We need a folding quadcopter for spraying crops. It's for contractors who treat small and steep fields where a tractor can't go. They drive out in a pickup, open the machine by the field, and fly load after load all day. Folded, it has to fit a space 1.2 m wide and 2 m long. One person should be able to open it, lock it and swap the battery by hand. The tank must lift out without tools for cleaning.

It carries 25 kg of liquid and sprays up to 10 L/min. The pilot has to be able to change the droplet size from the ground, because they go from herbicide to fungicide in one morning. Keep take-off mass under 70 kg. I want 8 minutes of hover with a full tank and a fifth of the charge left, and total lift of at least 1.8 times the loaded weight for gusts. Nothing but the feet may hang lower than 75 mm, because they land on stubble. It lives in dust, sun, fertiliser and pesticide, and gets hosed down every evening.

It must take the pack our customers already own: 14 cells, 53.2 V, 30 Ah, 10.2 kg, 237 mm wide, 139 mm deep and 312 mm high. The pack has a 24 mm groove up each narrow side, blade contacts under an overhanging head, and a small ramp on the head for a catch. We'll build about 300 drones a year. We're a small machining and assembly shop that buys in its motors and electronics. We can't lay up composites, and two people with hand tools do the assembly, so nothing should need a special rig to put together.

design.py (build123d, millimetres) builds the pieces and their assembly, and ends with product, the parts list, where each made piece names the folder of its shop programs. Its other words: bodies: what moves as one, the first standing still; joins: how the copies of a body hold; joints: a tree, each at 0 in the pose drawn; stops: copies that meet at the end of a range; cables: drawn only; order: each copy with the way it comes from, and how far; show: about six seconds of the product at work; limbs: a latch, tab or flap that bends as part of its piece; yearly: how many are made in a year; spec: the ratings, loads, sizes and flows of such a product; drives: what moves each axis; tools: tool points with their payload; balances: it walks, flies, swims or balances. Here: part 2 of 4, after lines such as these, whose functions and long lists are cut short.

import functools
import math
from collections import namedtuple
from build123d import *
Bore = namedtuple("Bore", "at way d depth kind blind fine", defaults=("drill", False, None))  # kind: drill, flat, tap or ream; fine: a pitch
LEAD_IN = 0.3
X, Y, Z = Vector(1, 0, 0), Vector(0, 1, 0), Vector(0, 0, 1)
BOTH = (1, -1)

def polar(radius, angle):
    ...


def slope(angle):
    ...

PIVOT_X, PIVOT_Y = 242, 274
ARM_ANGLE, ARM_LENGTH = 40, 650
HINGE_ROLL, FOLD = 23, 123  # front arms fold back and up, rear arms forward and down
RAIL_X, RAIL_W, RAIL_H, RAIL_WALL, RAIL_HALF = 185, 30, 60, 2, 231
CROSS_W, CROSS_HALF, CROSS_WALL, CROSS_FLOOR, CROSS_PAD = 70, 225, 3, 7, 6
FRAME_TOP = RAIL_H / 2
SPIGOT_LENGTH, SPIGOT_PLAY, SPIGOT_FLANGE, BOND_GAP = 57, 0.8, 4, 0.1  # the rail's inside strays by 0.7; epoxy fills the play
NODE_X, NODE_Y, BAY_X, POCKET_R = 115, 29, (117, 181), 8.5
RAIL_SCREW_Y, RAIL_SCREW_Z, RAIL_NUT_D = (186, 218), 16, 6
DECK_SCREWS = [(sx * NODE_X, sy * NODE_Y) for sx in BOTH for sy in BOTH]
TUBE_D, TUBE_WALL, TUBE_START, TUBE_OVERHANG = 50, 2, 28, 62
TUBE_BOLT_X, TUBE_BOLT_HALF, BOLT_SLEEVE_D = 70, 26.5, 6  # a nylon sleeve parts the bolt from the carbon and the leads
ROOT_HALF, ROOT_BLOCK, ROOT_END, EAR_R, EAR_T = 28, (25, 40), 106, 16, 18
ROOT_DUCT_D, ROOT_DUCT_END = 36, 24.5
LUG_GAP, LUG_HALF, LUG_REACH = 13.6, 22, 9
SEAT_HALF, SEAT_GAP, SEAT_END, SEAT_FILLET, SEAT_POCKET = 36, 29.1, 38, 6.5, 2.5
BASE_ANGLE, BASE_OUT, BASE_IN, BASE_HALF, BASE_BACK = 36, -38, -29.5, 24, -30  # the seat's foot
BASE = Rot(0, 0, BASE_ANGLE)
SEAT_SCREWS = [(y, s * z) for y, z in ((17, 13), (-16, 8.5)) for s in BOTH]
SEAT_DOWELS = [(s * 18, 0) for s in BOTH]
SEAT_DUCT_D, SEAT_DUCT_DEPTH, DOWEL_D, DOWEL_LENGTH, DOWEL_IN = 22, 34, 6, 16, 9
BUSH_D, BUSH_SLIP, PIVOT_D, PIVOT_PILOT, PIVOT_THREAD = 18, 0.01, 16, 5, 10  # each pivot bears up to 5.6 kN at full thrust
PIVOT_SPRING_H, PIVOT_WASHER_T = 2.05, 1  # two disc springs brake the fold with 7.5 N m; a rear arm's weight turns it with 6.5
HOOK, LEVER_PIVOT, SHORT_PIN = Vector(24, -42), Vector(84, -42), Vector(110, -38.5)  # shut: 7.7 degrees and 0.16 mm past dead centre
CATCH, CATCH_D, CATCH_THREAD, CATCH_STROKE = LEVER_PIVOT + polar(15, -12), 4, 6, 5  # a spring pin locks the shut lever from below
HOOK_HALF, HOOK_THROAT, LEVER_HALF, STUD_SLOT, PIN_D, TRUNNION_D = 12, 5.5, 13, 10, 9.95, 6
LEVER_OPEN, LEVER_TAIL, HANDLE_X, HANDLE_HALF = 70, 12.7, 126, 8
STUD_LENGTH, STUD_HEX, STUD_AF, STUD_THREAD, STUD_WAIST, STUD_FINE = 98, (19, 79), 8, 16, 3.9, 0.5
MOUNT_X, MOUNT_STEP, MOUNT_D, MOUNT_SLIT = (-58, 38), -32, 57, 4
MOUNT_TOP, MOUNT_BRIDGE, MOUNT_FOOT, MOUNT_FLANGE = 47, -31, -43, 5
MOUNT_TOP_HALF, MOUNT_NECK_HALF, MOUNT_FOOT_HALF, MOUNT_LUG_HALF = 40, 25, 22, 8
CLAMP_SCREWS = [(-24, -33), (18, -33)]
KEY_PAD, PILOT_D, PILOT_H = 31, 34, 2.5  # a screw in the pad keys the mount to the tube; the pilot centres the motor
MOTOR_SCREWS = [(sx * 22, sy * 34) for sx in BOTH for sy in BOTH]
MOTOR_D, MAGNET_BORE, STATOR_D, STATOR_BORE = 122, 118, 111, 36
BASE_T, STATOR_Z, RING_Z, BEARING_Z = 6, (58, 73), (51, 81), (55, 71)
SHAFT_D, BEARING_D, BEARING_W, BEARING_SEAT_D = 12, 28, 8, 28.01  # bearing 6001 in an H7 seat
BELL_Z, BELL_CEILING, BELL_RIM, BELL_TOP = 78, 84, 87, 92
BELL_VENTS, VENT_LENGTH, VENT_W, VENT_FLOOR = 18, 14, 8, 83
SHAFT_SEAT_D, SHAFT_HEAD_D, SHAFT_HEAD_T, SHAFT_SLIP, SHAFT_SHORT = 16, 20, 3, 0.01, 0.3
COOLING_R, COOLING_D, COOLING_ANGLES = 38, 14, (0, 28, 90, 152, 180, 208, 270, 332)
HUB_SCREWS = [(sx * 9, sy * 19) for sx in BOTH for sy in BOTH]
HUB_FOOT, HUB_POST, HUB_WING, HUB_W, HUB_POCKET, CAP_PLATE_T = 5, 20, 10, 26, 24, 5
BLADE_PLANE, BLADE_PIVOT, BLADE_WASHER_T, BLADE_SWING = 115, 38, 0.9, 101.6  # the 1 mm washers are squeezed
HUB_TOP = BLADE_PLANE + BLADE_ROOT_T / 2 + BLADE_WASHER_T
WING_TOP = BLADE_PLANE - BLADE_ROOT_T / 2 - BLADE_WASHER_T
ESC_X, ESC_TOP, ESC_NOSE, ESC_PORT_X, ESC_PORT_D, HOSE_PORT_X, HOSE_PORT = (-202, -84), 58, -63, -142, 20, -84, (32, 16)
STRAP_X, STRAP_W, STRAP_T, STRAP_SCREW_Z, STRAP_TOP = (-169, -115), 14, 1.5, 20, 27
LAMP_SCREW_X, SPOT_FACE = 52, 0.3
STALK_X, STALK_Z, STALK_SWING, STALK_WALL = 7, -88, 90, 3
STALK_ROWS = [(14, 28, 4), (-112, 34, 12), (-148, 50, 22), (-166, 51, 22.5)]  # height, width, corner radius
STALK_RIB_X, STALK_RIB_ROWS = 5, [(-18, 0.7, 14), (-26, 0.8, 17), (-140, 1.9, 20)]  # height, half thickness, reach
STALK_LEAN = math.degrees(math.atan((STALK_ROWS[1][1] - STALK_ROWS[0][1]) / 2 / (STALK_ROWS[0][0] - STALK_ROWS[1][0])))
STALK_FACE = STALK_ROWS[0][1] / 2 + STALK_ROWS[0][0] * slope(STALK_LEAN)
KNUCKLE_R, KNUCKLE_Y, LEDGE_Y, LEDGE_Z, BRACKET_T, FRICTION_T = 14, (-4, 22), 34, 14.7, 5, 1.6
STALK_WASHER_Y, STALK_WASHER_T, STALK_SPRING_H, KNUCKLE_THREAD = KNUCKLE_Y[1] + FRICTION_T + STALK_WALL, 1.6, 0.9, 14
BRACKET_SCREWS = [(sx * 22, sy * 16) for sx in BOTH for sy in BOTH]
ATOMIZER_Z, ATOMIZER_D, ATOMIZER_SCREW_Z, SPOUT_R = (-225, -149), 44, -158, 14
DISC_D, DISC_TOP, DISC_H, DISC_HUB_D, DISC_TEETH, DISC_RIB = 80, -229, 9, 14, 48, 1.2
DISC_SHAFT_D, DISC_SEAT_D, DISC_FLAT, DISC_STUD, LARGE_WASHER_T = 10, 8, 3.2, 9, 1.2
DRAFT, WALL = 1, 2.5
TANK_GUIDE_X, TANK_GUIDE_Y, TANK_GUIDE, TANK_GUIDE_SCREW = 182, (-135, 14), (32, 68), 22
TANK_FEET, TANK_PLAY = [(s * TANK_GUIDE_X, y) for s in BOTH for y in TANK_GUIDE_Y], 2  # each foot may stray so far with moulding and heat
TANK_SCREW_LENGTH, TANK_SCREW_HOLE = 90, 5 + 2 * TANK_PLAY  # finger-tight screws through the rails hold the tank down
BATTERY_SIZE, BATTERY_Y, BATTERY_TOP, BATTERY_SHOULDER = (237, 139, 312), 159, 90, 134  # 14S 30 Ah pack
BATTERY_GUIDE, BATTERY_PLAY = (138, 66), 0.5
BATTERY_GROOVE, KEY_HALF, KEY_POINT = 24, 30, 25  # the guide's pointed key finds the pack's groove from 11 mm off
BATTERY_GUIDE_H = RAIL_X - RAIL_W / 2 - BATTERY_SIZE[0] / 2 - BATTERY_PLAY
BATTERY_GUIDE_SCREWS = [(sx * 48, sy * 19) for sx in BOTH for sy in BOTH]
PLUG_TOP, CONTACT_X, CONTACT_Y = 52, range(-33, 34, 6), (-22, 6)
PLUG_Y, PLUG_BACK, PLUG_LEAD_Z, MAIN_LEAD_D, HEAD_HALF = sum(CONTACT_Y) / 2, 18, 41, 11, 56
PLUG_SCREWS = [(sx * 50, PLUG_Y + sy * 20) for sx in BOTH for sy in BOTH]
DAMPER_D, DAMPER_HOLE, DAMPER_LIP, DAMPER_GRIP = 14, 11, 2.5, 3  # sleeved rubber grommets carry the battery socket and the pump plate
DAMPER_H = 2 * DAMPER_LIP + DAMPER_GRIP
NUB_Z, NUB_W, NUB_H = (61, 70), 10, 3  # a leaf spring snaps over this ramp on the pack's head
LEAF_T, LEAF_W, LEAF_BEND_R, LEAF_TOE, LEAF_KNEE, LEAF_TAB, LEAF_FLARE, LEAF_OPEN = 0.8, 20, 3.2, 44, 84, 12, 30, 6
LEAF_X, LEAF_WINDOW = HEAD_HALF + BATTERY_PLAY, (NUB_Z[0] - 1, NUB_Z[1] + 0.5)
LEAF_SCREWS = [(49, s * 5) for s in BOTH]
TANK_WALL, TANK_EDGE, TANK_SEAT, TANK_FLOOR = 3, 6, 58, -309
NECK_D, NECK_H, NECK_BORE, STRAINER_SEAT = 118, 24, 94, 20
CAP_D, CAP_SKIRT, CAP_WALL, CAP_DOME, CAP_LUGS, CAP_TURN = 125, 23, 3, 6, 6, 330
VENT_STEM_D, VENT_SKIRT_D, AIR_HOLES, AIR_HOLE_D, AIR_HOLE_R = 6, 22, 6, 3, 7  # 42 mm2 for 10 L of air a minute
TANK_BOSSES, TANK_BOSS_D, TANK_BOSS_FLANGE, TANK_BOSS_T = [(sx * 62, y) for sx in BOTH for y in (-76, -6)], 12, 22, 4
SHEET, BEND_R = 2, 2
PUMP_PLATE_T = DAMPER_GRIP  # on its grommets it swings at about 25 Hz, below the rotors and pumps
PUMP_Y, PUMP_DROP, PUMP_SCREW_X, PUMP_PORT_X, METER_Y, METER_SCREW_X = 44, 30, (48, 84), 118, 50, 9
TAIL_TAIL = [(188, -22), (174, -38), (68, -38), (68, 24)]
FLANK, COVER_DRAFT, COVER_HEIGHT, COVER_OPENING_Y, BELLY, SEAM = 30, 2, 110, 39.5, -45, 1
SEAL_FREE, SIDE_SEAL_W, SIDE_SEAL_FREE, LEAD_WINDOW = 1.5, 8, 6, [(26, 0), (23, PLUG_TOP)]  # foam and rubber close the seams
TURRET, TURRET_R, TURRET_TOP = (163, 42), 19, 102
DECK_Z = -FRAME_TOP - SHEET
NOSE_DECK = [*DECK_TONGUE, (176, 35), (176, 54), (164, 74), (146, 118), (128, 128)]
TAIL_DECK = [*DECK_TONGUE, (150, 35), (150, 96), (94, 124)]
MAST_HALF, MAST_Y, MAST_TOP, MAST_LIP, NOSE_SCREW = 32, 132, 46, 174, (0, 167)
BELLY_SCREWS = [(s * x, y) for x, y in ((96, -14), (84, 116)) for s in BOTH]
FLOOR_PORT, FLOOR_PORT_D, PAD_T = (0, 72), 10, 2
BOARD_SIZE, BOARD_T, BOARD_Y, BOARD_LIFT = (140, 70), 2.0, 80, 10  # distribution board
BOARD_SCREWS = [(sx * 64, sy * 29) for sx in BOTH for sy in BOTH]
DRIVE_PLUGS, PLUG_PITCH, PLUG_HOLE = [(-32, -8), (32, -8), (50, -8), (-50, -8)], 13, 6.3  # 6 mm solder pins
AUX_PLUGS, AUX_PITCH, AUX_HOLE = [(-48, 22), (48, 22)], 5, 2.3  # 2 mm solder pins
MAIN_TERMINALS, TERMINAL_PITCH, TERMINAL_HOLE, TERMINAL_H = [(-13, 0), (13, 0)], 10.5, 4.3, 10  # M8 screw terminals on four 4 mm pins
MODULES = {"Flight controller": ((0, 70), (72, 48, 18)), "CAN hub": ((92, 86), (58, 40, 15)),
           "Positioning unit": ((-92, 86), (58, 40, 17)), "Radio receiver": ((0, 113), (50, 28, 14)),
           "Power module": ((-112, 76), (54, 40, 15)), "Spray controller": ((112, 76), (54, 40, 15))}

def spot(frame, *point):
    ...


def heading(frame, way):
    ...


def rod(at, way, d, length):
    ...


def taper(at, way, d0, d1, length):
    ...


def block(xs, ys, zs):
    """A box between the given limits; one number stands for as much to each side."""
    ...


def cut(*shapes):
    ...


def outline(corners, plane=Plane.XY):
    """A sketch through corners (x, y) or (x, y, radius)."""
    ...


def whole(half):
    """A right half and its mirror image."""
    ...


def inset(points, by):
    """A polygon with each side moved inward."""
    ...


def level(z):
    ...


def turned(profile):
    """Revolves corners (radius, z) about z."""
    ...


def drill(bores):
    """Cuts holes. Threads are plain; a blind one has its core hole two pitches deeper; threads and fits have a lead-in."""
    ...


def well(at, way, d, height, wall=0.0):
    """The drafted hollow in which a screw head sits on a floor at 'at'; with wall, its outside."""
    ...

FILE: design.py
def guide_body(tank, wall=0.0):
    """A tank or battery guide as one solid on the rail's face; with wall, the room inside it."""
    size, height = (TANK_GUIDE, TANK_SEAT - TANK_BOSS_T - FRAME_TOP) if tank else (BATTERY_GUIDE, BATTERY_GUIDE_H)
    with BuildPart() as body:
        with BuildSketch():
            RectangleRounded(size[0] - 2 * wall, size[1] - 2 * wall, 6 - wall)
        extrude(amount=height - wall, taper=DRAFT)
        if not wall:  # a rim round the tank's foot, or the pointed key that runs in the battery's groove
            half = (BATTERY_GROOVE - BATTERY_PLAY) / 2
            with BuildSketch(level(height)) as rim:
                if tank:
                    Circle(TANK_BOSS_FLANGE / 2 + TANK_PLAY + 2)
                else:
                    add(outline(whole([(half, -KEY_HALF, 3), (half, KEY_HALF - (half - 0.5) / slope(KEY_POINT), 6), (0.5, KEY_HALF)])))
                offset(amount=-2, kind=Kind.INTERSECTION, mode=Mode.SUBTRACT)
            extrude(rim.sketch, TANK_BOSS_T, taper=COVER_DRAFT)
        elif tank:
            cut(taper((0, 0, 0), Z, TANK_SCREW_HOLE + 4, TANK_SCREW_HOLE + 4.6, height))
        cut(*(well((*p, 0), Z, 9, height, wall) for p in guide_screws(tank)))
    return body.part


def guide_screws(tank):
    return [(0, s * TANK_GUIDE_SCREW) for s in BOTH] if tank else BATTERY_GUIDE_SCREWS


def guide(tank):
    with BuildPart() as piece:
        add(guide_body(tank))
        cut(guide_body(tank, WALL))
        cut(*(rod((*p, 0), Z, 4.5, WALL) for p in guide_screws(tank)))
        if tank:
            cut(taper((0, 0, 0), Z, TANK_SCREW_HOLE + 0.6, TANK_SCREW_HOLE, TANK_SEAT - FRAME_TOP))
        else:  # cable way
            for s in BOTH:
                extrude(outline(whole([(14, 0), (12, 36, 4)]), Plane.YZ.offset(s * BATTERY_GUIDE[0] / 2)), 2 * WALL, both=True, mode=Mode.SUBTRACT)
    return piece.part


def make_tank_guide():
    return guide(True)


def make_battery_guide():
    return guide(False)


def deck_holes(nose):
    """(x, y, diameter): screws, press nuts, standoffs and lightening holes."""
    holes = [(*p, 4.5) for p in DECK_SCREWS] + [(*p, 4.2) for p in BELLY_SCREWS] + [(x, 0, 48) for x in (-58, 0, 58)]
    if nose:
        return holes + [(s * TURRET[0], TURRET[1], 3.4) for s in BOTH]
    return holes + [(x, y + BOARD_Y, 4.2) for x, y in BOARD_SCREWS] + [(*FLOOR_PORT, 64)]


def deck(nose):
    with BuildPart() as plate:
        extrude(outline([(*p, 3) for p in whole(NOSE_DECK if nose else TAIL_DECK)], level(DECK_Z)), SHEET)
        if nose:  # upstand for the obstacle radar, with a lip for the cover's middle screw
            inner, outer, edge = BEND_R, BEND_R + SHEET, NOSE_DECK[-1][1]
            side = [(edge, DECK_Z), (MAST_Y + SHEET, DECK_Z, outer), (MAST_Y + SHEET, MAST_TOP - SHEET, inner), (MAST_LIP, MAST_TOP - SHEET),
                    (MAST_LIP, MAST_TOP), (MAST_Y, MAST_TOP, outer), (MAST_Y, DECK_Z + SHEET, inner), (edge, DECK_Z + SHEET)]
            extrude(outline(side, Plane.YZ), MAST_HALF, both=True)
            cut(rod((*NOSE_SCREW, MAST_TOP), -Z, 4.2, SHEET))
        cut(*(rod((x, y, DECK_Z), Z, d, SHEET) for x, y, d in deck_holes(nose)))
    return plate.part


def make_avionics_deck():
    return deck(True)


def make_power_deck():
    return deck(False)


def make_distribution_board():
    with BuildPart() as board:
        with BuildSketch():
            RectangleRounded(*BOARD_SIZE, 3)
            with Locations(*BOARD_SCREWS):
                Circle(1.6, mode=Mode.SUBTRACT)
            with Locations(*MAIN_TERMINALS), GridLocations(TERMINAL_PITCH, TERMINAL_PITCH, 2, 2):
                Circle(TERMINAL_HOLE / 2, mode=Mode.SUBTRACT)
            for plugs, pitch, hole in ((DRIVE_PLUGS, PLUG_PITCH, PLUG_HOLE), (AUX_PLUGS, AUX_PITCH, AUX_HOLE)):
                with Locations(*plugs), GridLocations(0, pitch, 1, 2):
                    Circle(hole / 2, mode=Mode.SUBTRACT)
        extrude(amount=BOARD_T)
    return board.part


def make_pump_plate():
    holes = [(*p, DAMPER_HOLE) for p in TANK_BOSSES] + [(s * x, PUMP_Y, 4.5) for s in BOTH for x in PUMP_SCREW_X] + [(s * METER_SCREW_X, METER_Y, 4.5) for s in BOTH]
    with BuildPart() as plate:
        extrude(outline(whole([(96, 66, 6), (96, 24, 6), (74, 4, 6), (72, -86, 6), (52, -86, 6), (36, 20, 8)])), PUMP_PLATE_T)
        cut(*(rod((x, y, 0), Z, d, PUMP_PLATE_T) for x, y, d in holes))
    return plate.part


def make_battery_catch():
    """A leaf spring beside the socket: the pack's ramp bends it aside and its window snaps over; a thumb on the tab frees it with 12 N."""
    knee, toe = Vector(LEAF_X, LEAF_KNEE), (LEAF_TOE, FRAME_TOP + LEAF_T)
    tip, outer = knee + polar(LEAF_TAB, 90 - LEAF_FLARE), LEAF_BEND_R + LEAF_T
    side = [toe, (LEAF_X, toe[1], LEAF_BEND_R), (LEAF_X, LEAF_KNEE, outer), tip, tip + polar(LEAF_T, -LEAF_FLARE),
            (LEAF_X + LEAF_T, LEAF_KNEE - LEAF_T * slope(LEAF_FLARE / 2), LEAF_BEND_R), (LEAF_X + LEAF_T, FRAME_TOP, outer), (LEAF_TOE, FRAME_TOP)]
    with BuildPart() as leaf:
        extrude(outline(side, Plane.XZ), LEAF_W / 2, both=True)
        with BuildSketch(Plane.YZ.offset(LEAF_X)), Locations((0, sum(LEAF_WINDOW) / 2)):
            RectangleRounded(NUB_W + 3, LEAF_WINDOW[1] - LEAF_WINDOW[0], 1)
        extrude(amount=LEAF_T, mode=Mode.SUBTRACT)
        cut(*(rod((*p, FRAME_TOP), Z, 3.4, LEAF_T) for p in LEAF_SCREWS))
    return leaf.part


# ---------------------------------------------------------------- fold hinge and latch

def on_base(x, y, radius=0):
    return (*tuple(spot(BASE, x, y))[:2], radius)


SEAT_PIVOT_BORES = [Bore((0, 0, s * SEAT_HALF), Z * -s, BUSH_D, SEAT_HALF, "ream") for s in BOTH]
SEAT_FOOT_BORES = [Bore(spot(BASE, BASE_OUT, y, z), heading(BASE, X), d, BASE_IN - BASE_OUT, kind)
                   for places, d, kind in (([(0, 0)], SEAT_DUCT_D, "flat"), (SEAT_SCREWS, 6.6, "drill"), (SEAT_DOWELS, DOWEL_D + 0.1, "drill")) for y, z in places]


def make_hinge_seat():
    """Two cheeks on a foot; the back wall between them stops the open arm and carries the latch's hook."""
    back, lip = HOOK.Y + HOOK_THROAT, HOOK.Y - HOOK_THROAT
    with BuildPart() as seat:
        plan = [on_base(BASE_OUT, BASE_BACK, 2), on_base(BASE_OUT, BASE_HALF, 2), on_base(14, BASE_HALF, 20), (SEAT_END, 8, 8), (SEAT_END, back), (11, back)]
        extrude(outline(plan), SEAT_HALF, both=True)
        slot = [(BASE_IN, -SEAT_GAP, SEAT_FILLET), (80, -SEAT_GAP), (80, SEAT_GAP), (BASE_IN, SEAT_GAP, SEAT_FILLET)]
        extrude(outline(slot, Plane(BASE * Plane.XZ.offset(BASE_HALF).location)), -80, mode=Mode.SUBTRACT)
        slot = [(-3.5, -SEAT_GAP, SEAT_FILLET), (80, -SEAT_GAP), (80, SEAT_GAP), (-3.5, SEAT_GAP, SEAT_FILLET)]
        extrude(outline(slot, Plane.XZ.offset(ROOT_HALF)), -80, mode=Mode.SUBTRACT)
        seat_x = HOOK.X + PIN_D / 2 - HOOK_THROAT
        extrude(outline([(seat_x, back), (SEAT_END, back), (SEAT_END, lip - 5, 8), (seat_x - 2, lip - 5, 2), (seat_x - 2, lip), (seat_x, lip)]), HOOK_HALF, both=True)
        cut(rod((seat_x, HOOK.Y, -SEAT_HALF), Z, 2 * HOOK_THROAT, 2 * SEAT_HALF), block((10, 50), (-70, back), STUD_SLOT / 2))
        pockets = ([on_base(x, y, 4.5) for x, y in ((BASE_OUT + 4, BASE_BACK + 4), (BASE_OUT + 4, BASE_HALF - 4), (-19, BASE_HALF - 4), (-19, BASE_BACK + 2))],
                   [(x, y, 4.5) for x, y in ((20, 4), (SEAT_END - 4, 4), (SEAT_END - 4, back + 4), (7, back + 4), (7, -19), (20, -8))])
        for s in BOTH:
            extrude([outline(pocket, level(s * SEAT_HALF)) for pocket in pockets], -s * SEAT_POCKET, mode=Mode.SUBTRACT)
        drill(SEAT_PIVOT_BORES + SEAT_FOOT_BORES)
    return seat.part


ROOT_PILOTS = [Bore((0, 0, s * ROOT_HALF), Z * -s, PIVOT_D, PIVOT_PILOT, "ream") for s in BOTH]
ROOT_BORES = [bore for s in BOTH for bore in (Bore((0, 0, s * (ROOT_HALF - PIVOT_PILOT)), Z * -s, PIVOT_THREAD, EAR_T - PIVOT_PILOT, "tap"),
                                              Bore(LEVER_PIVOT + Z * s * LUG_HALF, Z * -s, 8, LUG_HALF - LUG_GAP, "tap"),
                                              Bore(CATCH + Z * s * LUG_HALF, Z * -s, CATCH_THREAD, LUG_HALF - LUG_GAP, "tap"),
                                              Bore((TUBE_BOLT_X, 0, s * ROOT_HALF), Z * -s, 14, ROOT_HALF - TUBE_BOLT_HALF, "flat"),
                                              Bore((TUBE_BOLT_X, 0, s * TUBE_BOLT_HALF), Z * -s, BOLT_SLEEVE_D + 0.1, 4))]


def make_arm_root():
    """Socket for the tube, with two ears for the pivot and two lugs for the latch lever."""
    lug_y = LEVER_PIVOT.Y - LUG_REACH
    with BuildPart() as root:
        with BuildSketch(Plane.YZ.offset(ROOT_BLOCK[0])):
            RectangleRounded(2 * ROOT_HALF, 2 * ROOT_HALF, ROOT_HALF - LUG_HALF)
        extrude(amount=ROOT_BLOCK[1] - ROOT_BLOCK[0])
        with BuildSketch(Plane.YZ.offset(ROOT_BLOCK[1])) as sleeve:
            Circle(ROOT_HALF - 0.1)
            Rectangle(ROOT_HALF, 2 * LUG_HALF, align=(Align.MAX, Align.CENTER))
            fillet(sleeve.vertices().filter_by_position(Axis.X, 1 - ROOT_HALF, -1), 11)
        extrude(amount=ROOT_END - ROOT_BLOCK[1])
        with BuildSketch():
            Circle(EAR_R)
            Rectangle(ROOT_BLOCK[0], 2 * EAR_R, align=(Align.MIN, Align.CENTER))
        extrude(amount=ROOT_HALF, both=True)
        extrude(outline([(ROOT_BLOCK[1], -ROOT_HALF), (ROOT_BLOCK[1], lug_y + 9, 4), (60, lug_y, 10), (ROOT_END, lug_y, 6), (ROOT_END, -ROOT_HALF)]), LUG_HALF, both=True)
        cut(block((-EAR_R, ROOT_BLOCK[0]), EAR_R, ROOT_HALF - EAR_T), block((0, ROOT_END), (lug_y, -ROOT_HALF), LUG_GAP))
        mouth, bore = (ROOT_END, 0, 0), TUBE_D + BOND_GAP
        cut(rod(mouth, -X, bore, ROOT_END - TUBE_START), rod(mouth, -X, ROOT_DUCT_D, ROOT_END - ROOT_DUCT_END), taper(mouth, -X, bore + 1, bore - 1, 1))
        drill(ROOT_PILOTS)
        drill(ROOT_BORES)
    return root.part


BOLT_HEAD, BOLT_RELIEF, PIVOT_AF, LEVER_AF, LOCK_WASHER_T = 4, 2.5, 22, 14, 2.5
# Corners (radius, z) from the tip to the head. The pivot bolt's z = 0 is its shoulder, the lever bolt's the lug's outer face.
PIVOT_PROFILE = [(4, PIVOT_PILOT - EAR_T), (PIVOT_THREAD / 2, PIVOT_PILOT - EAR_T + 1), (PIVOT_THREAD / 2, 0), (PIVOT_D / 2 - LEAD_IN, 0),
                 (PIVOT_D / 2 - 0.02, LEAD_IN), (PIVOT_D / 2 - 0.02, PIVOT_PILOT + SEAT_HALF + PIVOT_SPRING_H + PIVOT_WASHER_T - ROOT_HALF)]
LEVER_PROFILE = [(2.5, STUD_SLOT / 2 + 0.5 - LUG_HALF), (TRUNNION_D / 2 - 0.04, STUD_SLOT / 2 + 1 - LUG_HALF), (TRUNNION_D / 2 - 0.04, LUG_GAP - LUG_HALF),
                 (4, LUG_GAP + 1 - LUG_HALF), (4, LOCK_WASHER_T)]
PIVOT_NECK, LEVER_NECK = (3.9, 0), (3.1, LOCK_WASHER_T)  # radius and upper end of the thread relief


def hexagon_bolt(profile, neck, across):
    (radius, shoulder), top = neck, profile[-1][1]
    with BuildPart() as bolt:
        turned([(0, profile[0][1]), *profile, (0, top)])
        with BuildSketch(level(shoulder)):
            Circle(across)
            Circle(radius, mode=Mode.SUBTRACT)
        extrude(amount=-BOLT_RELIEF, mode=Mode.SUBTRACT)
        with BuildSketch(level(top)):
            RegularPolygon(across / 2, 6, major_radius=False)
        extrude(amount=BOLT_HEAD)
    return bolt.part


def make_pivot_bolt():
    """Its shank runs in the bush and reaches into the ear, so that the thread bears no shear; the shoulder sets the disc spring's squeeze."""
    return hexagon_bolt(PIVOT_PROFILE, PIVOT_NECK, PIVOT_AF)


def make_lever_bolt():
    """Screwed through a lug; the latch lever turns on its plain end."""
    return hexagon_bolt(LEVER_PROFILE, LEVER_NECK, LEVER_AF)


LEVER_BORES = [Bore(at + Z * LEVER_HALF, -Z, d, 2 * LEVER_HALF, kind)
               for at, d, kind in ((LEVER_PIVOT, TRUNNION_D, "ream"), (SHORT_PIN, 10, "ream"), (CATCH, CATCH_D + 0.2, "drill"))]


def make_latch_lever():
    """Its heel lies on the root when it is shut, its tail when it is open. The catch rides on its side, and drops in only when it is home."""
    tail = LEVER_PIVOT + polar(LEVER_TAIL, 120 + LEVER_OPEN)
    with BuildPart() as lever:
        plan = [(tail.X, tail.Y + 3), (tail.X + 4, tail.Y + 3, 8), (88, -ROOT_HALF, 6), (112, -ROOT_HALF, 8), (124, -37, 8), (138, -39, 10), (148, -47, 6), (163, -46, 2), (163, -51, 2),
                (146, -52, 10), (136, -44, 6), (122, -47, 8), (112, -50, 10), (84, -52, 10), (tail.X + 3, tail.Y - 3), (tail.X, tail.Y - 3)]
        extrude(outline(plan), LEVER_HALF, both=True)
        add(rod(tail - Z * LEVER_HALF, Z, 6, 2 * LEVER_HALF))
        with BuildSketch(Plane.XZ):
            with Locations((SHORT_PIN.X - 28, 0)):
                SlotOverall(80, STUD_SLOT)
        extrude(amount=60, mode=Mode.SUBTRACT)
        cut(*(block((HANDLE_X, 170), 60, (s * HANDLE_HALF, s * LEVER_HALF)) for s in BOTH))
        drill(LEVER_BORES)
    return lever.part


def stud_end(length):
    """Corners (radius, distance from the tip) of one end of the stud."""
    return [(1.9, 0), (2.5, 0.6), (2.5, STUD_THREAD), (STUD_WAIST / 2, STUD_THREAD), (STUD_WAIST / 2, STUD_THREAD + 2), (2.5, STUD_THREAD + 2), (2.5, length)]


def make_latch_stud():
    """M5 in the hook pin, M5 x 0.5 in the lever pin: a turn of the hexagon sets the latch by 0.3 mm. It is set to 1.5 kN, and a thin nut locks it."""
    with BuildPart() as stud:
        turned([(0, 0), *stud_end(STUD_HEX[0]), *((r, STUD_LENGTH - z) for r, z in reversed(stud_end(STUD_LENGTH - STUD_HEX[1]))), (0, STUD_LENGTH)])
        with BuildSketch(level(STUD_HEX[0])):
            RegularPolygon(STUD_AF / 2, 6, major_radius=False)
        extrude(amount=STUD_HEX[1] - STUD_HEX[0])
    return stud.part


HOOK_PIN_BORE = Bore((-PIN_D / 2, 0, 0), X, 5, PIN_D, "tap")
LEVER_PIN_BORE = HOOK_PIN_BORE._replace(fine=STUD_FINE)


def latch_pin(bore):
    with BuildPart() as pin:
        Cylinder(PIN_D / 2, 2 * LEVER_HALF, rotation=(0, 0, 90))
        chamfer(pin.edges().filter_by(GeomType.CIRCLE), 0.5)
        drill([bore])
    return pin.part


def make_hook_pin():
    return latch_pin(HOOK_PIN_BORE)


def make_lever_pin():
    return latch_pin(LEVER_PIN_BORE)


# ---------------------------------------------------------------- drive

def mount_section(bore=TUBE_D):
    """The extruded profile: a ring with a hollow pedestal above and two clamp lugs with feet below."""
    under_top, over_foot = MOUNT_TOP - MOUNT_FLANGE, MOUNT_FOOT + MOUNT_FLANGE
    with BuildSketch() as section:
        add(outline(whole([(MOUNT_TOP_HALF, MOUNT_TOP, 1), (MOUNT_TOP_HALF, under_top, 1), (MOUNT_NECK_HALF, under_top, 3), (MOUNT_NECK_HALF, 0),
                           (MOUNT_LUG_HALF, 0), (MOUNT_LUG_HALF, over_foot, 1), (MOUNT_FOOT_HALF, over_foot, 1), (MOUNT_FOOT_HALF, MOUNT_FOOT, 1)])))
        add(outline(whole([(MOUNT_NECK_HALF - 3.5, under_top, 3), (MOUNT_NECK_HALF - 3.5, 5)])), mode=Mode.SUBTRACT)
        Circle(MOUNT_D / 2)
        fillet([v for v in section.vertices() if abs(abs(v.X) - MOUNT_NECK_HALF + 3.5) < 0.01 and v.Y < MOUNT_D / 2], 1.5)
        add(outline(whole([(10, TUBE_D / 2), (5.5, KEY_PAD, 1)])))
        Circle(bore / 2, mode=Mode.SUBTRACT)
        add(outline(whole([(MOUNT_SLIT / 2, MOUNT_FOOT), (MOUNT_SLIT / 2, MOUNT_BRIDGE, 1.5)])), mode=Mode.SUBTRACT)
    return section.face()


KEY_BORE = Bore((0, 0, KEY_PAD), -Z, 5, KEY_PAD - TUBE_D / 2 + 0.5, "tap")
MOUNT_BORES = [KEY_BORE, *(Bore((*p, MOUNT_TOP), -Z, 4.5, MOUNT_FLANGE) for p in MOTOR_SCREWS),
               *(Bore((x + STALK_X, y, MOUNT_FOOT), Z, 4, MOUNT_FLANGE, "tap") for x, y in BRACKET_SCREWS),
               *(Bore((x, MOUNT_LUG_HALF, z), -Y, 4.5, MOUNT_LUG_HALF - 0.5, "flat") for x, z in CLAMP_SCREWS),
               *(Bore((x, -MOUNT_LUG_HALF, z), Y, 4, MOUNT_LUG_HALF, "tap") for x, z in CLAMP_SCREWS)]


def make_motor_mount():
    with BuildPart() as mount:
        extrude(Plane.YZ.offset(MOUNT_X[0]) * mount_section(), MOUNT_X[1] - MOUNT_X[0], dir=X)
        with BuildSketch(Plane.YZ.offset(MOUNT_X[0])):
            Rectangle(MOTOR_D, MOTOR_D)
            Circle(MOUNT_D / 2, mode=Mode.SUBTRACT)
        extrude(amount=MOUNT_STEP - MOUNT_X[0], mode=Mode.SUBTRACT)
        cut(block(MOUNT_X, MOUNT_SLIT / 2, (MOUNT_FOOT, 0)))
        cut(taper((MOUNT_X[0], 0, 0), X, TUBE_D + 2, TUBE_D - 1, 1.5))
        cut(rod((0, 0, MOUNT_TOP), -Z, PILOT_D, MOUNT_FLANGE), taper((0, 0, MOUNT_TOP), -Z, PILOT_D + 1, PILOT_D - 1, 1))
        drill(MOUNT_BORES)
    return mount.part


HUB_END = BEARING_Z[1] + BEARING_W
BASE_OUTSIDE = [(STATOR_BORE / 2 - 0.5, HUB_END), (STATOR_BORE / 2 - 0.02, HUB_END - 0.5), (STATOR_BORE / 2 - 0.02, STATOR_Z[0]), (21, STATOR_Z[0]), (21, MOUNT_TOP + BASE_T),
                (46, MOUNT_TOP + BASE_T), (49, MOUNT_TOP + 3), (MOTOR_D / 2 - 1, MOUNT_TOP + 3), (MOTOR_D / 2 - 1, MOUNT_TOP)]
BASE_PILOT = [(PILOT_D / 2 - 0.5, MOUNT_TOP - PILOT_H), (PILOT_D / 2 - 0.04, MOUNT_TOP - PILOT_H + 0.5), (PILOT_D / 2 - 0.04, MOUNT_TOP)]
BASE_BORES = [*(Bore((*p, MOUNT_TOP), Z, 4, BASE_T, "tap") for p in MOTOR_SCREWS),
              *(Bore(polar(COOLING_R, a) + Z * MOUNT_TOP, Z, COOLING_D, BASE_T) for a in COOLING_ANGLES)]
BASE_BORE = 25


def bearing_seat(mouth, floor):
    lead = math.copysign(0.5, floor - mouth)
    return [(BEARING_D / 2 + 0.5, mouth), (BEARING_SEAT_D / 2, mouth + lead), (BEARING_SEAT_D / 2, floor), (BASE_BORE / 2, floor)]


def make_motor_base():
    with BuildPart() as base:
        turned([*BASE_OUTSIDE, *reversed(BASE_PILOT), *bearing_seat(MOUNT_TOP - PILOT_H, BEARING_Z[0] + BEARING_W), *reversed(bearing_seat(HUB_END, BEARING_Z[1]))])
        drill(BASE_BORES)
    return base.part


BELL_CROWN = [(28, BELL_TOP), (MOTOR_D / 2, BELL_RIM)]
BELL_SPIGOT = [(MAGNET_BORE / 2 - 0.5, BELL_Z), (MAGNET_BORE / 2 - 0.02, BELL_Z + 0.5), (MAGNET_BORE / 2 - 0.02, RING_Z[1]), (MOTOR_D / 2, RING_Z[1])]
BELL_INSIDE = [(56, BELL_Z), (56, BELL_CEILING), (SHAFT_SEAT_D / 2, BELL_CEILING)]
BELL_BORES = [Bore((*p, BELL_TOP), -Z, 4, BELL_TOP - BELL_CEILING, "tap") for p in HUB_SCREWS]


def make_motor_bell():
    with BuildPart() as bell:
        turned([(SHAFT_SEAT_D / 2, BELL_TOP - 0.5), (SHAFT_SEAT_D / 2 + 0.5, BELL_TOP), *BELL_CROWN, *reversed(BELL_SPIGOT), *BELL_INSIDE])
        with BuildSketch(level(VENT_FLOOR)):
            with PolarLocations(MOTOR_D / 2, BELL_VENTS):
                SlotOverall(VENT_LENGTH, VENT_W)
        extrude(amount=10, mode=Mode.SUBTRACT)
        drill(BELL_BORES)
    return bell.part


SHAFT_END = BEARING_Z[0] + SHAFT_SHORT  # short of the lower ring's face, so that the screw clamps rings and spacer
SHAFT_BORE = Bore((0, 0, SHAFT_END), Z, 5, 11, "tap", True)


def shaft_profile(stock=0.0):
    """Corners from the lower end to the head, with what is left for grinding on journal and seat."""
    journal, seat, head = (SHAFT_D - SHAFT_SLIP) / 2, (SHAFT_SEAT_D - SHAFT_SLIP) / 2, SHAFT_HEAD_D / 2 - 0.03
    return [(journal - 0.5, SHAFT_END), (journal + stock, SHAFT_END + 0.5 + stock), (journal + stock, HUB_END), (seat - 0.5, HUB_END),
            (seat + stock, HUB_END + 0.5 + stock), (seat + stock, BELL_TOP), (head, BELL_TOP), (head, BELL_TOP + SHAFT_HEAD_T)]


def make_motor_shaft():
    """Slipped into the bell from above and set in retaining compound: its head carries the thrust and centres the blade hub."""
    with BuildPart() as shaft:
        turned([(0, SHAFT_END), *shaft_profile(), (0, BELL_TOP + SHAFT_HEAD_T)])
        drill([SHAFT_BORE])
    return shaft.part


HUB_BORES = [*(Bore((s * BLADE_PIVOT, 0, WING_TOP), -Z, 8, HUB_WING, "tap") for s in BOTH), *(Bore((*p, BELL_TOP + HUB_FOOT), -Z, 4.5, HUB_FOOT) for p in HUB_SCREWS)]


def make_blade_hub():
    with BuildPart() as hub:
        with BuildSketch(level(BELL_TOP)):
            SlotCenterToCenter(2 * BLADE_PIVOT, HUB_W)
        extrude(amount=HUB_TOP - BELL_TOP)
        for s in BOTH:
            cut(block((s * HUB_POST, s * 60), HUB_W, (WING_TOP, HUB_TOP)), block((s * (HUB_POST + 2), s * 60), HUB_W, (BELL_TOP, WING_TOP - HUB_WING)))
        foot = [(HUB_POST + 2, HUB_W / 2), (15, HUB_W / 2, 6.5), (15, 25, 5)]
        extrude(outline(whole([*((x, -y, *r) for x, y, *r in reversed(foot)), *foot]), level(BELL_TOP)), HUB_FOOT)
        with BuildSketch(level(HUB_TOP)):
            RectangleRounded(2 * HUB_POST - 8, HUB_W - 8, 6.5)
        extrude(amount=-HUB_POCKET, mode=Mode.SUBTRACT)
        cut(rod((0, 0, BELL_TOP), Z, SHAFT_HEAD_D, SHAFT_HEAD_T + 0.2), taper((0, 0, BELL_TOP), Z, SHAFT_HEAD_D + 1, SHAFT_HEAD_D - 1, 1))
        drill(HUB_BORES)
    return hub.part


def make_cap_plate():
    with BuildPart() as plate:
        with BuildSketch():
            SlotCenterToCenter(2 * BLADE_PIVOT, HUB_W)
            SlotOverall(2 * HUB_POST - 8, 10, mode=Mode.SUBTRACT)
            with GridLocations(2 * BLADE_PIVOT, 0, 2, 1):
                Circle(4.15, mode=Mode.SUBTRACT)
        extrude(amount=CAP_PLATE_T)
    return plate.part


def make_controller_strap():
    inner, outer = TUBE_D / 2, TUBE_D / 2 + STRAP_T
    with BuildPart() as strap:
        with BuildSketch(Plane.YZ):
            for radius, mode in ((outer, Mode.ADD), (inner, Mode.SUBTRACT)):
                Circle(radius, mode=mode)
                Rectangle(2 * radius, STRAP_TOP, align=(Align.CENTER, Align.MIN), mode=mode)
        extrude(amount=STRAP_W / 2, both=True)
        fillet(strap.edges().filter_by(Axis.Y).group_by(Axis.Z)[-1], STRAP_W / 2 - 1)
        cut(rod((0, -outer, STRAP_SCREW_Z), Y, 4.5, 2 * outer))
    return strap.part


# ---------------------------------------------------------------- atomizer

BRACKET_TOP = MOUNT_FOOT - STALK_Z
BRACKET_BORES = [*(Bore((*p, BRACKET_TOP), -Z, 5, BRACKET_T) for p in BRACKET_SCREWS), Bore((0, KNUCKLE_Y[1], 0), -Y, 6, KNUCKLE_THREAD, "tap"),
                 Bore((0, KNUCKLE_Y[0], 0), Y, 18, KNUCKLE_Y[1] - KNUCKLE_Y[0] - KNUCKLE_THREAD, "flat")]


def make_stalk_bracket():
    """A plate under the motor mount, a knuckle for the stalk, and a ledge that ends the stalk's swing. Its wide holes let the clamp close."""
    with BuildPart() as bracket:
        extrude(outline(whole([(31, -MOUNT_FOOT_HALF, 6), (31, MOUNT_FOOT_HALF, 6), (KNUCKLE_R, MOUNT_FOOT_HALF, POCKET_R), (KNUCKLE_R, LEDGE_Y)]), level(BRACKET_TOP)), -BRACKET_T)
        with BuildSketch(Plane.XZ.offset(-KNUCKLE_Y[1])):
            Circle(KNUCKLE_R)
            Rectangle(2 * KNUCKLE_R, BRACKET_TOP, align=(Align.CENTER, Align.MIN))
        extrude(amount=KNUCKLE_Y[1] - KNUCKLE_Y[0])
        add(block(KNUCKLE_R, (KNUCKLE_Y[1], LEDGE_Y), (LEDGE_Z, BRACKET_TOP)))
        drill(BRACKET_BORES)
    return bracket.part

def stalk_body(wall=0.0):
    with BuildPart() as body:
        for z, width, radius in STALK_ROWS:
            with BuildSketch(level(z)):
                RectangleRounded(width - 2 * wall, width - 2 * wall, radius - wall)
        loft(ruled=True)
    return body.part


def stalk_outside():
    """Rounded about the pivot, and cut open on the far side for the hose and the key."""
    top = STALK_ROWS[0][0]
    with BuildPart() as body:
        add(stalk_body())
        for x in (STALK_RIB_X, -STALK_RIB_X):
            loft([outline([(x - w, -y), (x + w, -y), (x + w, y), (x - w, y)], level(z)) for z, w, y in STALK_RIB_ROWS], ruled=True)
        with BuildSketch(Plane.XZ):
            with Locations((0, 1)):
                Rectangle(40, top, align=(Align.CENTER, Align.MIN))
            Circle(top - 0.2, mode=Mode.SUBTRACT)
        extrude(amount=20, both=True, mode=Mode.SUBTRACT)
        extrude(outline([(-6, top), (8, -10), (20, -10), (20, top)], Plane.YZ), 20, both=True, mode=Mode.SUBTRACT)
    return body.part


def stalk_blank():
    with BuildPart() as stalk:
        add(stalk_outside())
        cut(stalk_body(STALK_WALL))
    return stalk.part


ATOMIZER_SCREW_X = (STALK_ROWS[2][1] + STALK_ROWS[3][1]) / 4 + 0.1
STALK_AXIS = Y.rotate(Axis.X, -STALK_LEAN)
STALK_BORES = [Bore(STALK_AXIS * -(STALK_FACE + 0.1), STALK_AXIS, 6.2, STALK_WALL + 1),
               *(Bore((s * ATOMIZER_SCREW_X, 0, ATOMIZER_SCREW_Z), X * -s, 3.4, STALK_WALL + 1) for s in BOTH)]


def make_stalk():
    with BuildPart() as stalk:
        add(stalk_blank())
        drill(STALK_BORES)
    return stalk.part


def disc_body():
    """The disc as one solid, with its toothed rim."""
    rim, step = DISC_D / 2, 360 / DISC_TEETH
    with BuildPart() as body:
        turned([(0, 0), (0, -DISC_H), (DISC_HUB_D / 2 - 0.1, -DISC_H), (DISC_HUB_D / 2, -6), (19, -6), (32, -3), (rim + 1, -3), (rim + 1, 0)])
        teeth = [polar(r, step * (k + share)) for k in range(DISC_TEETH) for r, share in ((rim, -0.15), (rim, 0.15), (rim - 2, 0.38), (rim - 2, 0.62))]
        extrude(outline(teeth), -DISC_H, mode=Mode.INTERSECT)
    return body.part


def make_spray_disc():
    """A shallow dish: the spout feeds its floor, grooves between radial ribs bring the liquid up to speed, and each tooth sheds a thread."""
    hub = DISC_HUB_D / 2
    with BuildPart() as dish:
        turned([(hub - 0.1, 0), (hub, -4), (18, -4), (31, -DISC_RIB), (DISC_D, -DISC_RIB), (DISC_D, 0)])
        with BuildSketch():
            with PolarLocations(23, DISC_TEETH):
                Rectangle(DISC_D / 4, DISC_RIB, align=(Align.MIN, Align.CENTER))
        extrude(amount=-DISC_H, mode=Mode.SUBTRACT)
    with BuildPart() as disc:
        add(disc_body())
        cut(dish.part)
        with BuildSketch():
            Circle(DISC_SEAT_D / 2 + 0.1)
            split(bisect_by=Plane.YZ.offset(DISC_FLAT + 0.1), keep=Keep.BOTTOM)
        extrude(amount=-DISC_H, taper=0.6, mode=Mode.SUBTRACT)
    return disc.part


# ---------------------------------------------------------------- bought parts

HEADS = {"ISO4762": {3: (5.5, 3, 2.5), 4: (7, 4, 3), 5: (8.5, 5, 4), 6: (10, 6, 5)},  # diameter, height, key
         "ISO7380": {3: (5.7, 1.65, 2), 4: (7.6, 2.2, 2.5), 5: (9.5, 2.75, 3), 6: (10.5, 3.3, 4), 8: (14, 4.4, 5)}}


@functools.cache
def screw(name):
    kind, size = name.split()
    d, length = map(float, size.lstrip("M").split("x"))
    head, height, key = HEADS[kind][d]
    r = head / 2
    crown = [(r, 0), (r, 0.9 * height), (0.9 * r, height)] if kind == "ISO4762" else [(r, 0), (0.85 * r, 0.55 * height), (0.45 * r, height)]
    with BuildPart() as part:
        turned([(0, -length), (d / 2, -length), (d / 2, 0), *crown, (0, height)])
        with BuildSketch(level(height)):
            RegularPolygon(key / 2, 6, major_radius=False)
        extrude(amount=-0.55 * height, mode=Mode.SUBTRACT)
    return part.part


def lock_nut(d):
    across, body, height = {3: (5.5, 2.4, 4), 5: (8, 4.7, 6.2)}[d]
    with BuildPart() as nut:
        with BuildSketch():
            RegularPolygon(across / 2, 6, major_radius=False)
        extrude(amount=body)
        add(taper((0, 0, body), Z, 0.94 * across, 0.8 * across, height - body))
        cut(rod((0, 0, 0), Z, d, height))
    return nut.part


def thin_nut(d):
    with BuildPart() as nut:
        with BuildSketch():
            RegularPolygon({5: 8, 6: 10}[d] / 2, 6, major_radius=False)
            Circle(d / 2, mode=Mode.SUBTRACT)
        extrude(amount=d / 2)
    return nut.part


def stack(bore, *steps):
    """A round part from steps (diameter, from z, to z), with a bore through it."""
    with BuildPart() as part:
        add([rod((0, 0, z0), Z, d, z1 - z0) for d, z0, z1 in steps])
        if bore:
            cut(rod((0, 0, -200), Z, bore, 400))
    return part.part


def dowel(d, length):
    with BuildPart() as pin:
        add(rod((0, 0, 0), Z, d, length))
        chamfer(pin.edges().filter_by(GeomType.CIRCLE), LEAD_IN)
    return pin.part


RAIL_NUT_THREAD = Bore((0, 0, -2.5), -Z, 4, 5.5)
TANK_BOSS_THREAD = Bore((0, 0, -TANK_BOSS_T), Z, 5, 10)


def make_rail_nut():
    # A flush rivet nut also has a thin rim, and a bulge that setting raises behind the wall
    with BuildPart() as nut:
        turned([(2.2, 0), (RAIL_NUT_D / 2, 0), (RAIL_NUT_D / 2, -8), (2, -8), (2, -2.5), (2.2, -2.5)])
    return nut.part


def make_tank_boss():
    with BuildPart() as boss:
        add(stack(0, (TANK_BOSS_FLANGE, -TANK_BOSS_T, 0), (TANK_BOSS_D - 0.2, 0, 9)))
        drill([TANK_BOSS_THREAD])
    return boss.part


def tube_edging(rim, way, proud):
    """A rubber edging that follows the tube's wall."""
    with BuildPart() as grommet:
        extrude(rim, TUBE_D, dir=way)
        with BuildSketch(Plane.YZ):
            Circle(TUBE_D / 2 + proud)
            Circle(TUBE_D / 2 - TUBE_WALL - 0.5, mode=Mode.SUBTRACT)
        extrude(amount=ESC_X[0], mode=Mode.INTERSECT)
    return grommet.part


def make_tube_grommet():
    """In the slot through which hose and cable leave a rear arm."""
    with BuildSketch() as rim:
        with Locations((HOSE_PORT_X, 0)):
            SlotOverall(*HOSE_PORT)
            SlotOverall(HOSE_PORT[0] - 2, HOSE_PORT[1] - 2, mode=Mode.SUBTRACT)
    return tube_edging(rim.sketch, -Z, 0.5)


def make_port_grommet():
    """In the hole under the speed controller."""
    with BuildSketch() as rim:
        with Locations((ESC_PORT_X, 0)):
            Circle(ESC_PORT_D / 2)
            Circle(ESC_PORT_D / 2 - 1, mode=Mode.SUBTRACT)
    return tube_edging(rim.sketch, Z, 0)


def disc_spring(d, bore, thickness, height):
    with BuildPart() as spring:
        turned([(d / 2, 0), (d / 2, thickness), (bore / 2, height), (bore / 2, height - thickness)])
    return spring.part


def make_stalk_spring():
    """1.4 high when free: it presses with 540 N."""
    return disc_spring(18, 6.2, 0.7, STALK_SPRING_H)


def make_pivot_spring():
    """2.45 high when free: it presses with 2.9 kN."""
    return disc_spring(31.5, 16.3, 1.75, PIVOT_SPRING_H)


def make_catch_body():
    """Index plunger; z = 0 lies on the lug."""
    with BuildPart() as body:
        with BuildSketch():
            RegularPolygon(4, 6, major_radius=False)
        extrude(amount=CATCH_STROKE + 4)
        add(rod((0, 0, 0), -Z, CATCH_THREAD, 8))
        cut(rod((0, 0, -8), Z, CATCH_D + 0.05, 30), rod((0, 0, 1), Z, 5.6, CATCH_STROKE + 2))
    return body.part


def make_catch_pin():
    tip, knob, r = LUG_GAP - LUG_HALF - CATCH_STROKE + 0.4, CATCH_STROKE + 4, CATCH_D / 2
    with BuildPart() as pin:
        turned([(0, tip), (r, tip, 0.5), (r, 1), (2.7, 1), (2.7, 3), (r, 3), (r, knob), (3.5, knob), (3.5, knob + 3), (6, knob + 5), (6, knob + 8, 1.5), (0, knob + 8)])
    return pin.part


def make_arm_tube():
    """Bought cut and drilled; it has the cross holes of both hands, and the hose's hole drains the front arms."""
    start = TUBE_START - ARM_LENGTH
    with BuildPart() as tube:
        with BuildSketch(Plane.YZ.offset(start)):
            Circle(TUBE_D / 2)
            Circle(TUBE_D / 2 - TUBE_WALL, mode=Mode.SUBTRACT)
        extrude(amount=TUBE_OVERHANG - start)
        for s in BOTH:
            way = Z.rotate(Axis.X, s * HINGE_ROLL)
            cut(rod(X * (TUBE_BOLT_X - ARM_LENGTH) - way * TUBE_D, way, BOLT_SLEEVE_D + 0.1, 2 * TUBE_D))
        cut(rod((ESC_PORT_X, 0, 0), Z, ESC_PORT_D, TUBE_D), rod((0, 0, 0), Z, KEY_BORE.d + 0.1, TUBE_D))
        cut(rod((LAMP_SCREW_X, 0, 0), -Z, 3.4, TUBE_D), rod((LAMP_SCREW_X, 0, SPOT_FACE - TUBE_D / 2), -Z, 7, 1))
        with BuildSketch():
            with Locations((HOSE_PORT_X, 0)):
                SlotOverall(*HOSE_PORT)
        extrude(amount=-TUBE_D, mode=Mode.SUBTRACT)
    return tube.part


def make_stator():
    """36 wound teeth on a six-spoke carrier."""
    with BuildPart() as stator:
        with BuildSketch(level(STATOR_Z[0])):
            Circle(46)
            Circle(42, mode=Mode.SUBTRACT)
            Circle(STATOR_BORE / 2 + 3)
            with PolarLocations(31, 6, start_angle=30):
                Rectangle(24, 4)
            with PolarLocations(STATOR_D / 2 - 5.1, 36):
                Rectangle(10, 4)
            Circle(STATOR_BORE / 2, mode=Mode.SUBTRACT)
        extrude(amount=STATOR_Z[1] - STATOR_Z[0])
        with BuildSketch(level(STATOR_Z[0] - 3)):
            with PolarLocations(50.5, 36):
                Rectangle(7, 7.4)
        extrude(amount=STATOR_Z[1] - STATOR_Z[0] + 6)
    return stator.part


def make_magnet_ring():
    """Steel yoke with 40 magnets."""
    with BuildPart() as ring:
        add(stack(MAGNET_BORE, (MOTOR_D, *RING_Z)))
        with BuildSketch(level(STATOR_Z[0])):
            with PolarLocations(STATOR_D / 2 + 2.5, 40):
                Rectangle(4, 7)
        extrude(amount=STATOR_Z[1] - STATOR_Z[0])
    return ring.part


ESC_THREADS = [Bore((x, s * TUBE_D / 2, STRAP_SCREW_Z), Y * -s, 4, 6) for x in STRAP_X for s in BOTH]


def make_speed_controller():
    with BuildPart() as case:
        extrude(outline(whole([(TUBE_D / 2, 14), (TUBE_D / 2, ESC_TOP, 7)]), Plane.YZ.offset(ESC_X[0])), ESC_X[1] - ESC_X[0])
        edges = [ESC_X[0], *(x + s * STRAP_W / 2 for x in STRAP_X for s in (-1, 1)), ESC_X[1]]
        cut(*(block(span, TUBE_D, (0, 23)) for span in zip(edges[::2], edges[1::2])))
        add([block((x, x + 3), 18, (ESC_TOP, ESC_TOP + 5)) for x in range(ESC_X[0] + 12, ESC_PORT_X, 7)])
        add([block((ESC_X[0], ESC_X[0] + 8), 18, (ESC_TOP, ESC_TOP + 8)), block((-138, -108), 18, (ESC_TOP, ESC_TOP + 7)), block((-100, -90), 18, (ESC_TOP, ESC_TOP + 6))])
        extrude(outline(whole([(19, 23), (19, ESC_TOP + 4, 8)]), Plane.YZ.offset(ESC_X[1])), ESC_NOSE - ESC_X[1])
        add([rod((x, -23, ESC_TOP - 2), Y, 9, 46) for x in (-95, -73)])
        with BuildSketch(level(18)):  # shroud round the phase leads, parted from the case by a seam
            add(outline([(ESC_X[1] + 1.5, -24), (MOUNT_STEP - 1, -24), (MOUNT_STEP - 1, 24), (ESC_X[1] + 1.5, 24)]))
            with Locations((ESC_NOSE, 0)):
                Rectangle(-ESC_NOSE, 44, align=(Align.MIN, Align.CENTER), mode=Mode.SUBTRACT)
        extrude(amount=MOUNT_TOP - 19)
        cut(rod((ESC_X[0], 0, 0), X, TUBE_D, -ESC_X[0]), rod((MOUNT_X[0] - 1, 0, 0), X, MOUNT_D + 1, -MOUNT_X[0]))
        drill(ESC_THREADS)
    return case.part


LAMP_THREADS = [Bore((LAMP_SCREW_X, 0, TUBE_WALL - TUBE_D / 2), Z, 3, 8)]


def make_lamp_body():
    with BuildPart() as body:
        add([rod((TUBE_OVERHANG, 0, 0), -X, TUBE_D - 2 * TUBE_WALL - 0.1, 18), rod((TUBE_OVERHANG, 0, 0), X, TUBE_D, 7)])
        fillet(body.edges().sort_by(Axis.X)[-1], 3)
        drill(LAMP_THREADS)
    return body.part


def make_lamp_lens():
    start = TUBE_OVERHANG + 7
    with BuildPart() as lens:
        revolve(outline([(start, 0), (start, 20), (start + 14, 18, 8), (start + 14, 0)]), Axis.X)
        add([block((start, start + 8), 2, (17, 21.5)).rotate(Axis.X, a) for a in range(0, 360, 60)])
        extrude(outline(whole([(8, -16), (8, -33, 3)]), Plane.YZ.offset(start)), 4)
    return lens.part


ATOMIZER_THREADS = [Bore((s * ATOMIZER_D / 2, 0, ATOMIZER_SCREW_Z), X * -s, 3, 6) for s in BOTH]


def make_atomizer_motor():
    (low, high), bore = ATOMIZER_Z, DISC_SHAFT_D / 2 + 0.05
    with BuildPart() as motor:
        turned([(bore, low), (ATOMIZER_D / 2, low, 3), (ATOMIZER_D / 2, high), (0, high), (0, low + 30), (bore, low + 30)])
        add(rod((0, SPOUT_R, low - 5), Z, 6, 6))
        add(rod((0, 5, high), Z, 8, 8))
        cut(rod((0, SPOUT_R, low - 5), Z, 4, high - low - 6), rod((0, 3, high - 13), Y, 4.2, SPOUT_R), rod((0, 5, high - 14), Z, 4, 24))
        drill(ATOMIZER_THREADS)
    return motor.part


def make_atomizer_shaft():
    """The disc sits on a flat, between a shoulder and a lock nut."""
    with BuildPart() as shaft:
        add(stack(0, (DISC_SHAFT_D, DISC_TOP, ATOMIZER_Z[0] + 30), (DISC_SEAT_D - 0.04, DISC_TOP - DISC_H + 0.5, DISC_TOP), (5, DISC_TOP - DISC_H - DISC_STUD, DISC_TOP)))
        cut(block((DISC_FLAT - 0.05, DISC_SEAT_D), DISC_SEAT_D, (DISC_TOP - DISC_H, DISC_TOP)))
    return shaft.part


PUMP_THREADS = [Bore((x, 0, PUMP_DROP), -Z, 4, 8) for x in PUMP_SCREW_X]
PUMP_ELBOW = 48
PUMP_SOCKET, METER_SOCKET = Bore((34, 0, -24), -Z, 8, 7, fine=1), Bore((20, 15, 22), Y, 8, 7, fine=1)  # keyed M8 sockets to IEC 61076-2-104


def spigot(socket):
    return rod(Vector(socket.at) - socket.way, socket.way, socket.d, socket.depth + 1)


LEAD_PLUG_END = Vector(20, 0, 13)


def make_lead_plug():
    """Angled, with a coupling nut; z = 0 is the foot of its socket."""
    with BuildPart() as body:
        add([rod((0, 0, 1), Z, 11, 17), rod(LEAD_PLUG_END, -X, 8, LEAD_PLUG_END.X)])
        cut(rod((0, 0, 0), Z, PUMP_SOCKET.d, PUMP_SOCKET.depth))
    return body.part


def make_pump():
    """Motor and head along x; the inlet points down, the outlet's elbow toward the flow meter."""
    with BuildPart() as pump:
        revolve(outline([(22, 0), (22, 24, 4), (100, 24), (100, 28), (134, 28, 5), (134, 0)]), Axis.X)
        add([block((40, 92), 12, (15, PUMP_DROP)), rod((PUMP_PORT_X, 0, 0), Z, 14, PUMP_ELBOW + 8), rod((PUMP_PORT_X, 0, PUMP_ELBOW), -X, 13, 18),
             rod((PUMP_PORT_X, 0, 0), -Z, 14, 44), rod((PUMP_PORT_X, 0, -36), -X, 13, 18), spigot(PUMP_SOCKET)])
        cut(rod((22, 0, 0), X, 16.1, 70))
        drill(PUMP_THREADS)
    return pump.part


def make_pump_rotor():
    with BuildPart() as rotor:
        add(rod((22, 0, 0), X, 16, 70))
        cut(block((22, 24), 1, 8))
    return rotor.part


METER_THREADS = [Bore((s * METER_SCREW_X, 0, 0), Z, 4, 8) for s in BOTH]
METER_OUTLETS, VALVE_LENGTH = [Bore((s * 18, 6, 48), -Z, 10, 12, fine=1) for s in BOTH], 36
METER_INLET = PUMP_ELBOW - PUMP_DROP - PUMP_PLATE_T


def make_flow_meter():
    with BuildPart() as meter:
        with BuildSketch():
            RectangleRounded(64, 30, 5)
        extrude(amount=36)
        add([rod((-44, PUMP_Y - METER_Y, METER_INLET), X, 13, 88), *(rod(b.at, b.way, 16, b.depth) for b in METER_OUTLETS), spigot(METER_SOCKET)])
        drill(METER_THREADS + METER_OUTLETS)
    return meter.part


def make_outlet_filter():
    with BuildPart() as fitting:
        add(stack(0, (21.8, 0, TANK_WALL), (40, -6, 0), (34, -44, -6)))
        add(rod((-30, 0, -34), X, 13, 60))
        cut(rod((0, 0, -39), Z, 16, 50), rod((-30, 0, -34), X, 6, 60))
    return fitting.part


def make_cap_vent():
    """Umbrella valve: suction lifts its thin skirt off the air holes, and liquid presses it on."""
    stem, skirt = VENT_STEM_D / 2, VENT_SKIRT_D / 2
    with BuildPart() as valve:
        turned([(0, -CAP_WALL - 2), (stem - 0.5, -CAP_WALL - 2), (stem + 0.8, -CAP_WALL), (stem, -CAP_WALL), (stem, 0), (skirt, 0), (skirt, 0.4), (stem, 1.5), (0, 1.5)])
    return valve.part


def make_strainer():
    with BuildPart() as basket:
        turned([(0, -70), (36, -70), (45, 0), (NECK_BORE / 2 + 1.7, 0), (NECK_BORE / 2 + 1.7, 2), (44, 2), (35, -69), (0, -69)])
        cut(*(block((x - 2.5, x + 2.5), 22, (-70, -69)) for x in range(-21, 22, 7)))
    return basket.part


def make_battery():
    """It hangs by its shoulders on the guides; the bevelled blades under its head reach 10 mm into the socket."""
    width, depth, height = BATTERY_SIZE
    ledge = BATTERY_GUIDE[1] / 2 - (RAIL_X - RAIL_W / 2 - BATTERY_SHOULDER) * slope(DRAFT)
    with BuildPart() as pack:
        with BuildSketch(level(BATTERY_TOP - height)):
            RectangleRounded(width, depth, 10)
        extrude(amount=height)
        chamfer(pack.edges().group_by(Axis.Z)[-1] + pack.edges().group_by(Axis.Z)[0], 6)
        extrude(outline(whole([(BATTERY_SHOULDER, ledge), (BATTERY_SHOULDER, 74, 4), (width / 2 - 4, 82)]), Plane.XZ), 46, both=True)
        extrude(outline([(0, PLUG_TOP + 1), (depth / 2 + 62, PLUG_TOP + 1), (depth / 2 + 62, 78, 6), (0, 82)], Plane.YZ), HEAD_HALF, both=True)
        across = Plane.XZ.offset(BATTERY_Y - PIVOT_Y - PLUG_Y)
        with BuildSketch(across), Locations(*((x, PLUG_TOP) for x in CONTACT_X)):
            add(outline(whole([(1, 1), (1, -8), (0.4, -10)])))
        extrude(amount=(CONTACT_Y[1] - CONTACT_Y[0]) / 2 - 2, both=True)
        nub = [(-HEAD_HALF, NUB_Z[0]), (-HEAD_HALF - NUB_H, NUB_Z[1] - 2), (-HEAD_HALF - NUB_H, NUB_Z[1]), (-HEAD_HALF, NUB_Z[1])]
        extrude(outline(nub, across), NUB_W / 2, both=True)
        for sx in BOTH:
            side = (sx * (width / 2 - 5), sx * width)
            cut(*(block(side, (y - w, y + w), (-height, ledge)) for y, w in ((46, 7), (-46, 7), (0, BATTERY_GROOVE / 2))))
        cut(block(60, (12, 45), (BATTERY_TOP - 36, BATTERY_TOP)), block(60, (-45, -12), (BATTERY_TOP - 36, BATTERY_TOP)), block(60, 45, (BATTERY_TOP - 36, BATTERY_TOP - 12)))
    return pack.part


def make_battery_socket():
    """It stands on the crossmember and floats 1.2 mm each way in its grommets; funnels lead the blades in. Five are plus, five minus, two data."""
    with BuildPart() as socket:
        add(block(42, (2 * PLUG_Y - PLUG_BACK, PLUG_BACK), (FRAME_TOP, PLUG_TOP)))
        with BuildSketch(level(FRAME_TOP + DAMPER_LIP)):
            for x, y in PLUG_SCREWS[:2]:
                with Locations((0, y)):
                    SlotCenterToCenter(2 * x, DAMPER_D + 3)
            with Locations(*PLUG_SCREWS):
                Circle(DAMPER_HOLE / 2, mode=Mode.SUBTRACT)
        extrude(amount=DAMPER_GRIP)
        with BuildSketch(Plane.XZ.offset(-CONTACT_Y[1])), Locations(*((x, PLUG_TOP) for x in CONTACT_X)):
            add(outline(whole([(2.5, 0), (1.1, -2.5), (1.1, -12)])))
        extrude(amount=CONTACT_Y[1] - CONTACT_Y[0], mode=Mode.SUBTRACT)
    return socket.part


def make_damper():
    """The screw clamps the flanged steel sleeve inside it, not the rubber; both are drawn as one"""
    return stack(5.2, (DAMPER_D, 0, DAMPER_LIP), (DAMPER_HOLE, 0, DAMPER_H), (DAMPER_D, DAMPER_H - DAMPER_LIP, DAMPER_H))


def make_lead_seal():
    """It fills the rear housing's window, and grips the battery leads and the data lead."""
    with BuildPart() as seal:
        with BuildSketch(Plane.XZ.offset(1 - TAIL_TAIL[-1][1])):
            add(outline(whole(LEAD_WINDOW)))
            split(bisect_by=Plane((0, FRAME_TOP, 0), z_dir=Y))
            for x, d in ((0, 3), *((x, MAIN_LEAD_D) for x, _ in MAIN_TERMINALS)):
                with Locations((x, PLUG_LEAD_Z)):
                    Circle(d / 2, mode=Mode.SUBTRACT)
        extrude(amount=-7)
    return seal.part


def belt_seal(belt):
    """Foam tape on a lower cover's rim."""
    rim = whole([*belt, (belt[-1][0], 0)])
    with BuildPart() as seal:
        with BuildSketch():
            add(outline(rim))
            add(outline(inset(rim, WALL)), mode=Mode.SUBTRACT)
            split(bisect_by=Plane((0, CROSS_W / 2 + SIDE_SEAL_FREE, 0), z_dir=Y))
        extrude(amount=SEAL_FREE)
    return seal.part


def module(name):
    """A potted board with a row of sealed, keyed sockets in each end."""
    width, depth, height = MODULES[name][1]
    with BuildPart() as case:
        with BuildSketch():
            RectangleRounded(width, depth, 3)
        extrude(amount=height)
        chamfer(case.edges().group_by(Axis.Z)[-1], 1)
        cut(*(block((s * (width / 2 - 2), s * width), (y - 3.2, y + 3.2), (5, 11)) for s in BOTH for y in (-8, 0, 8)))
    return case.part
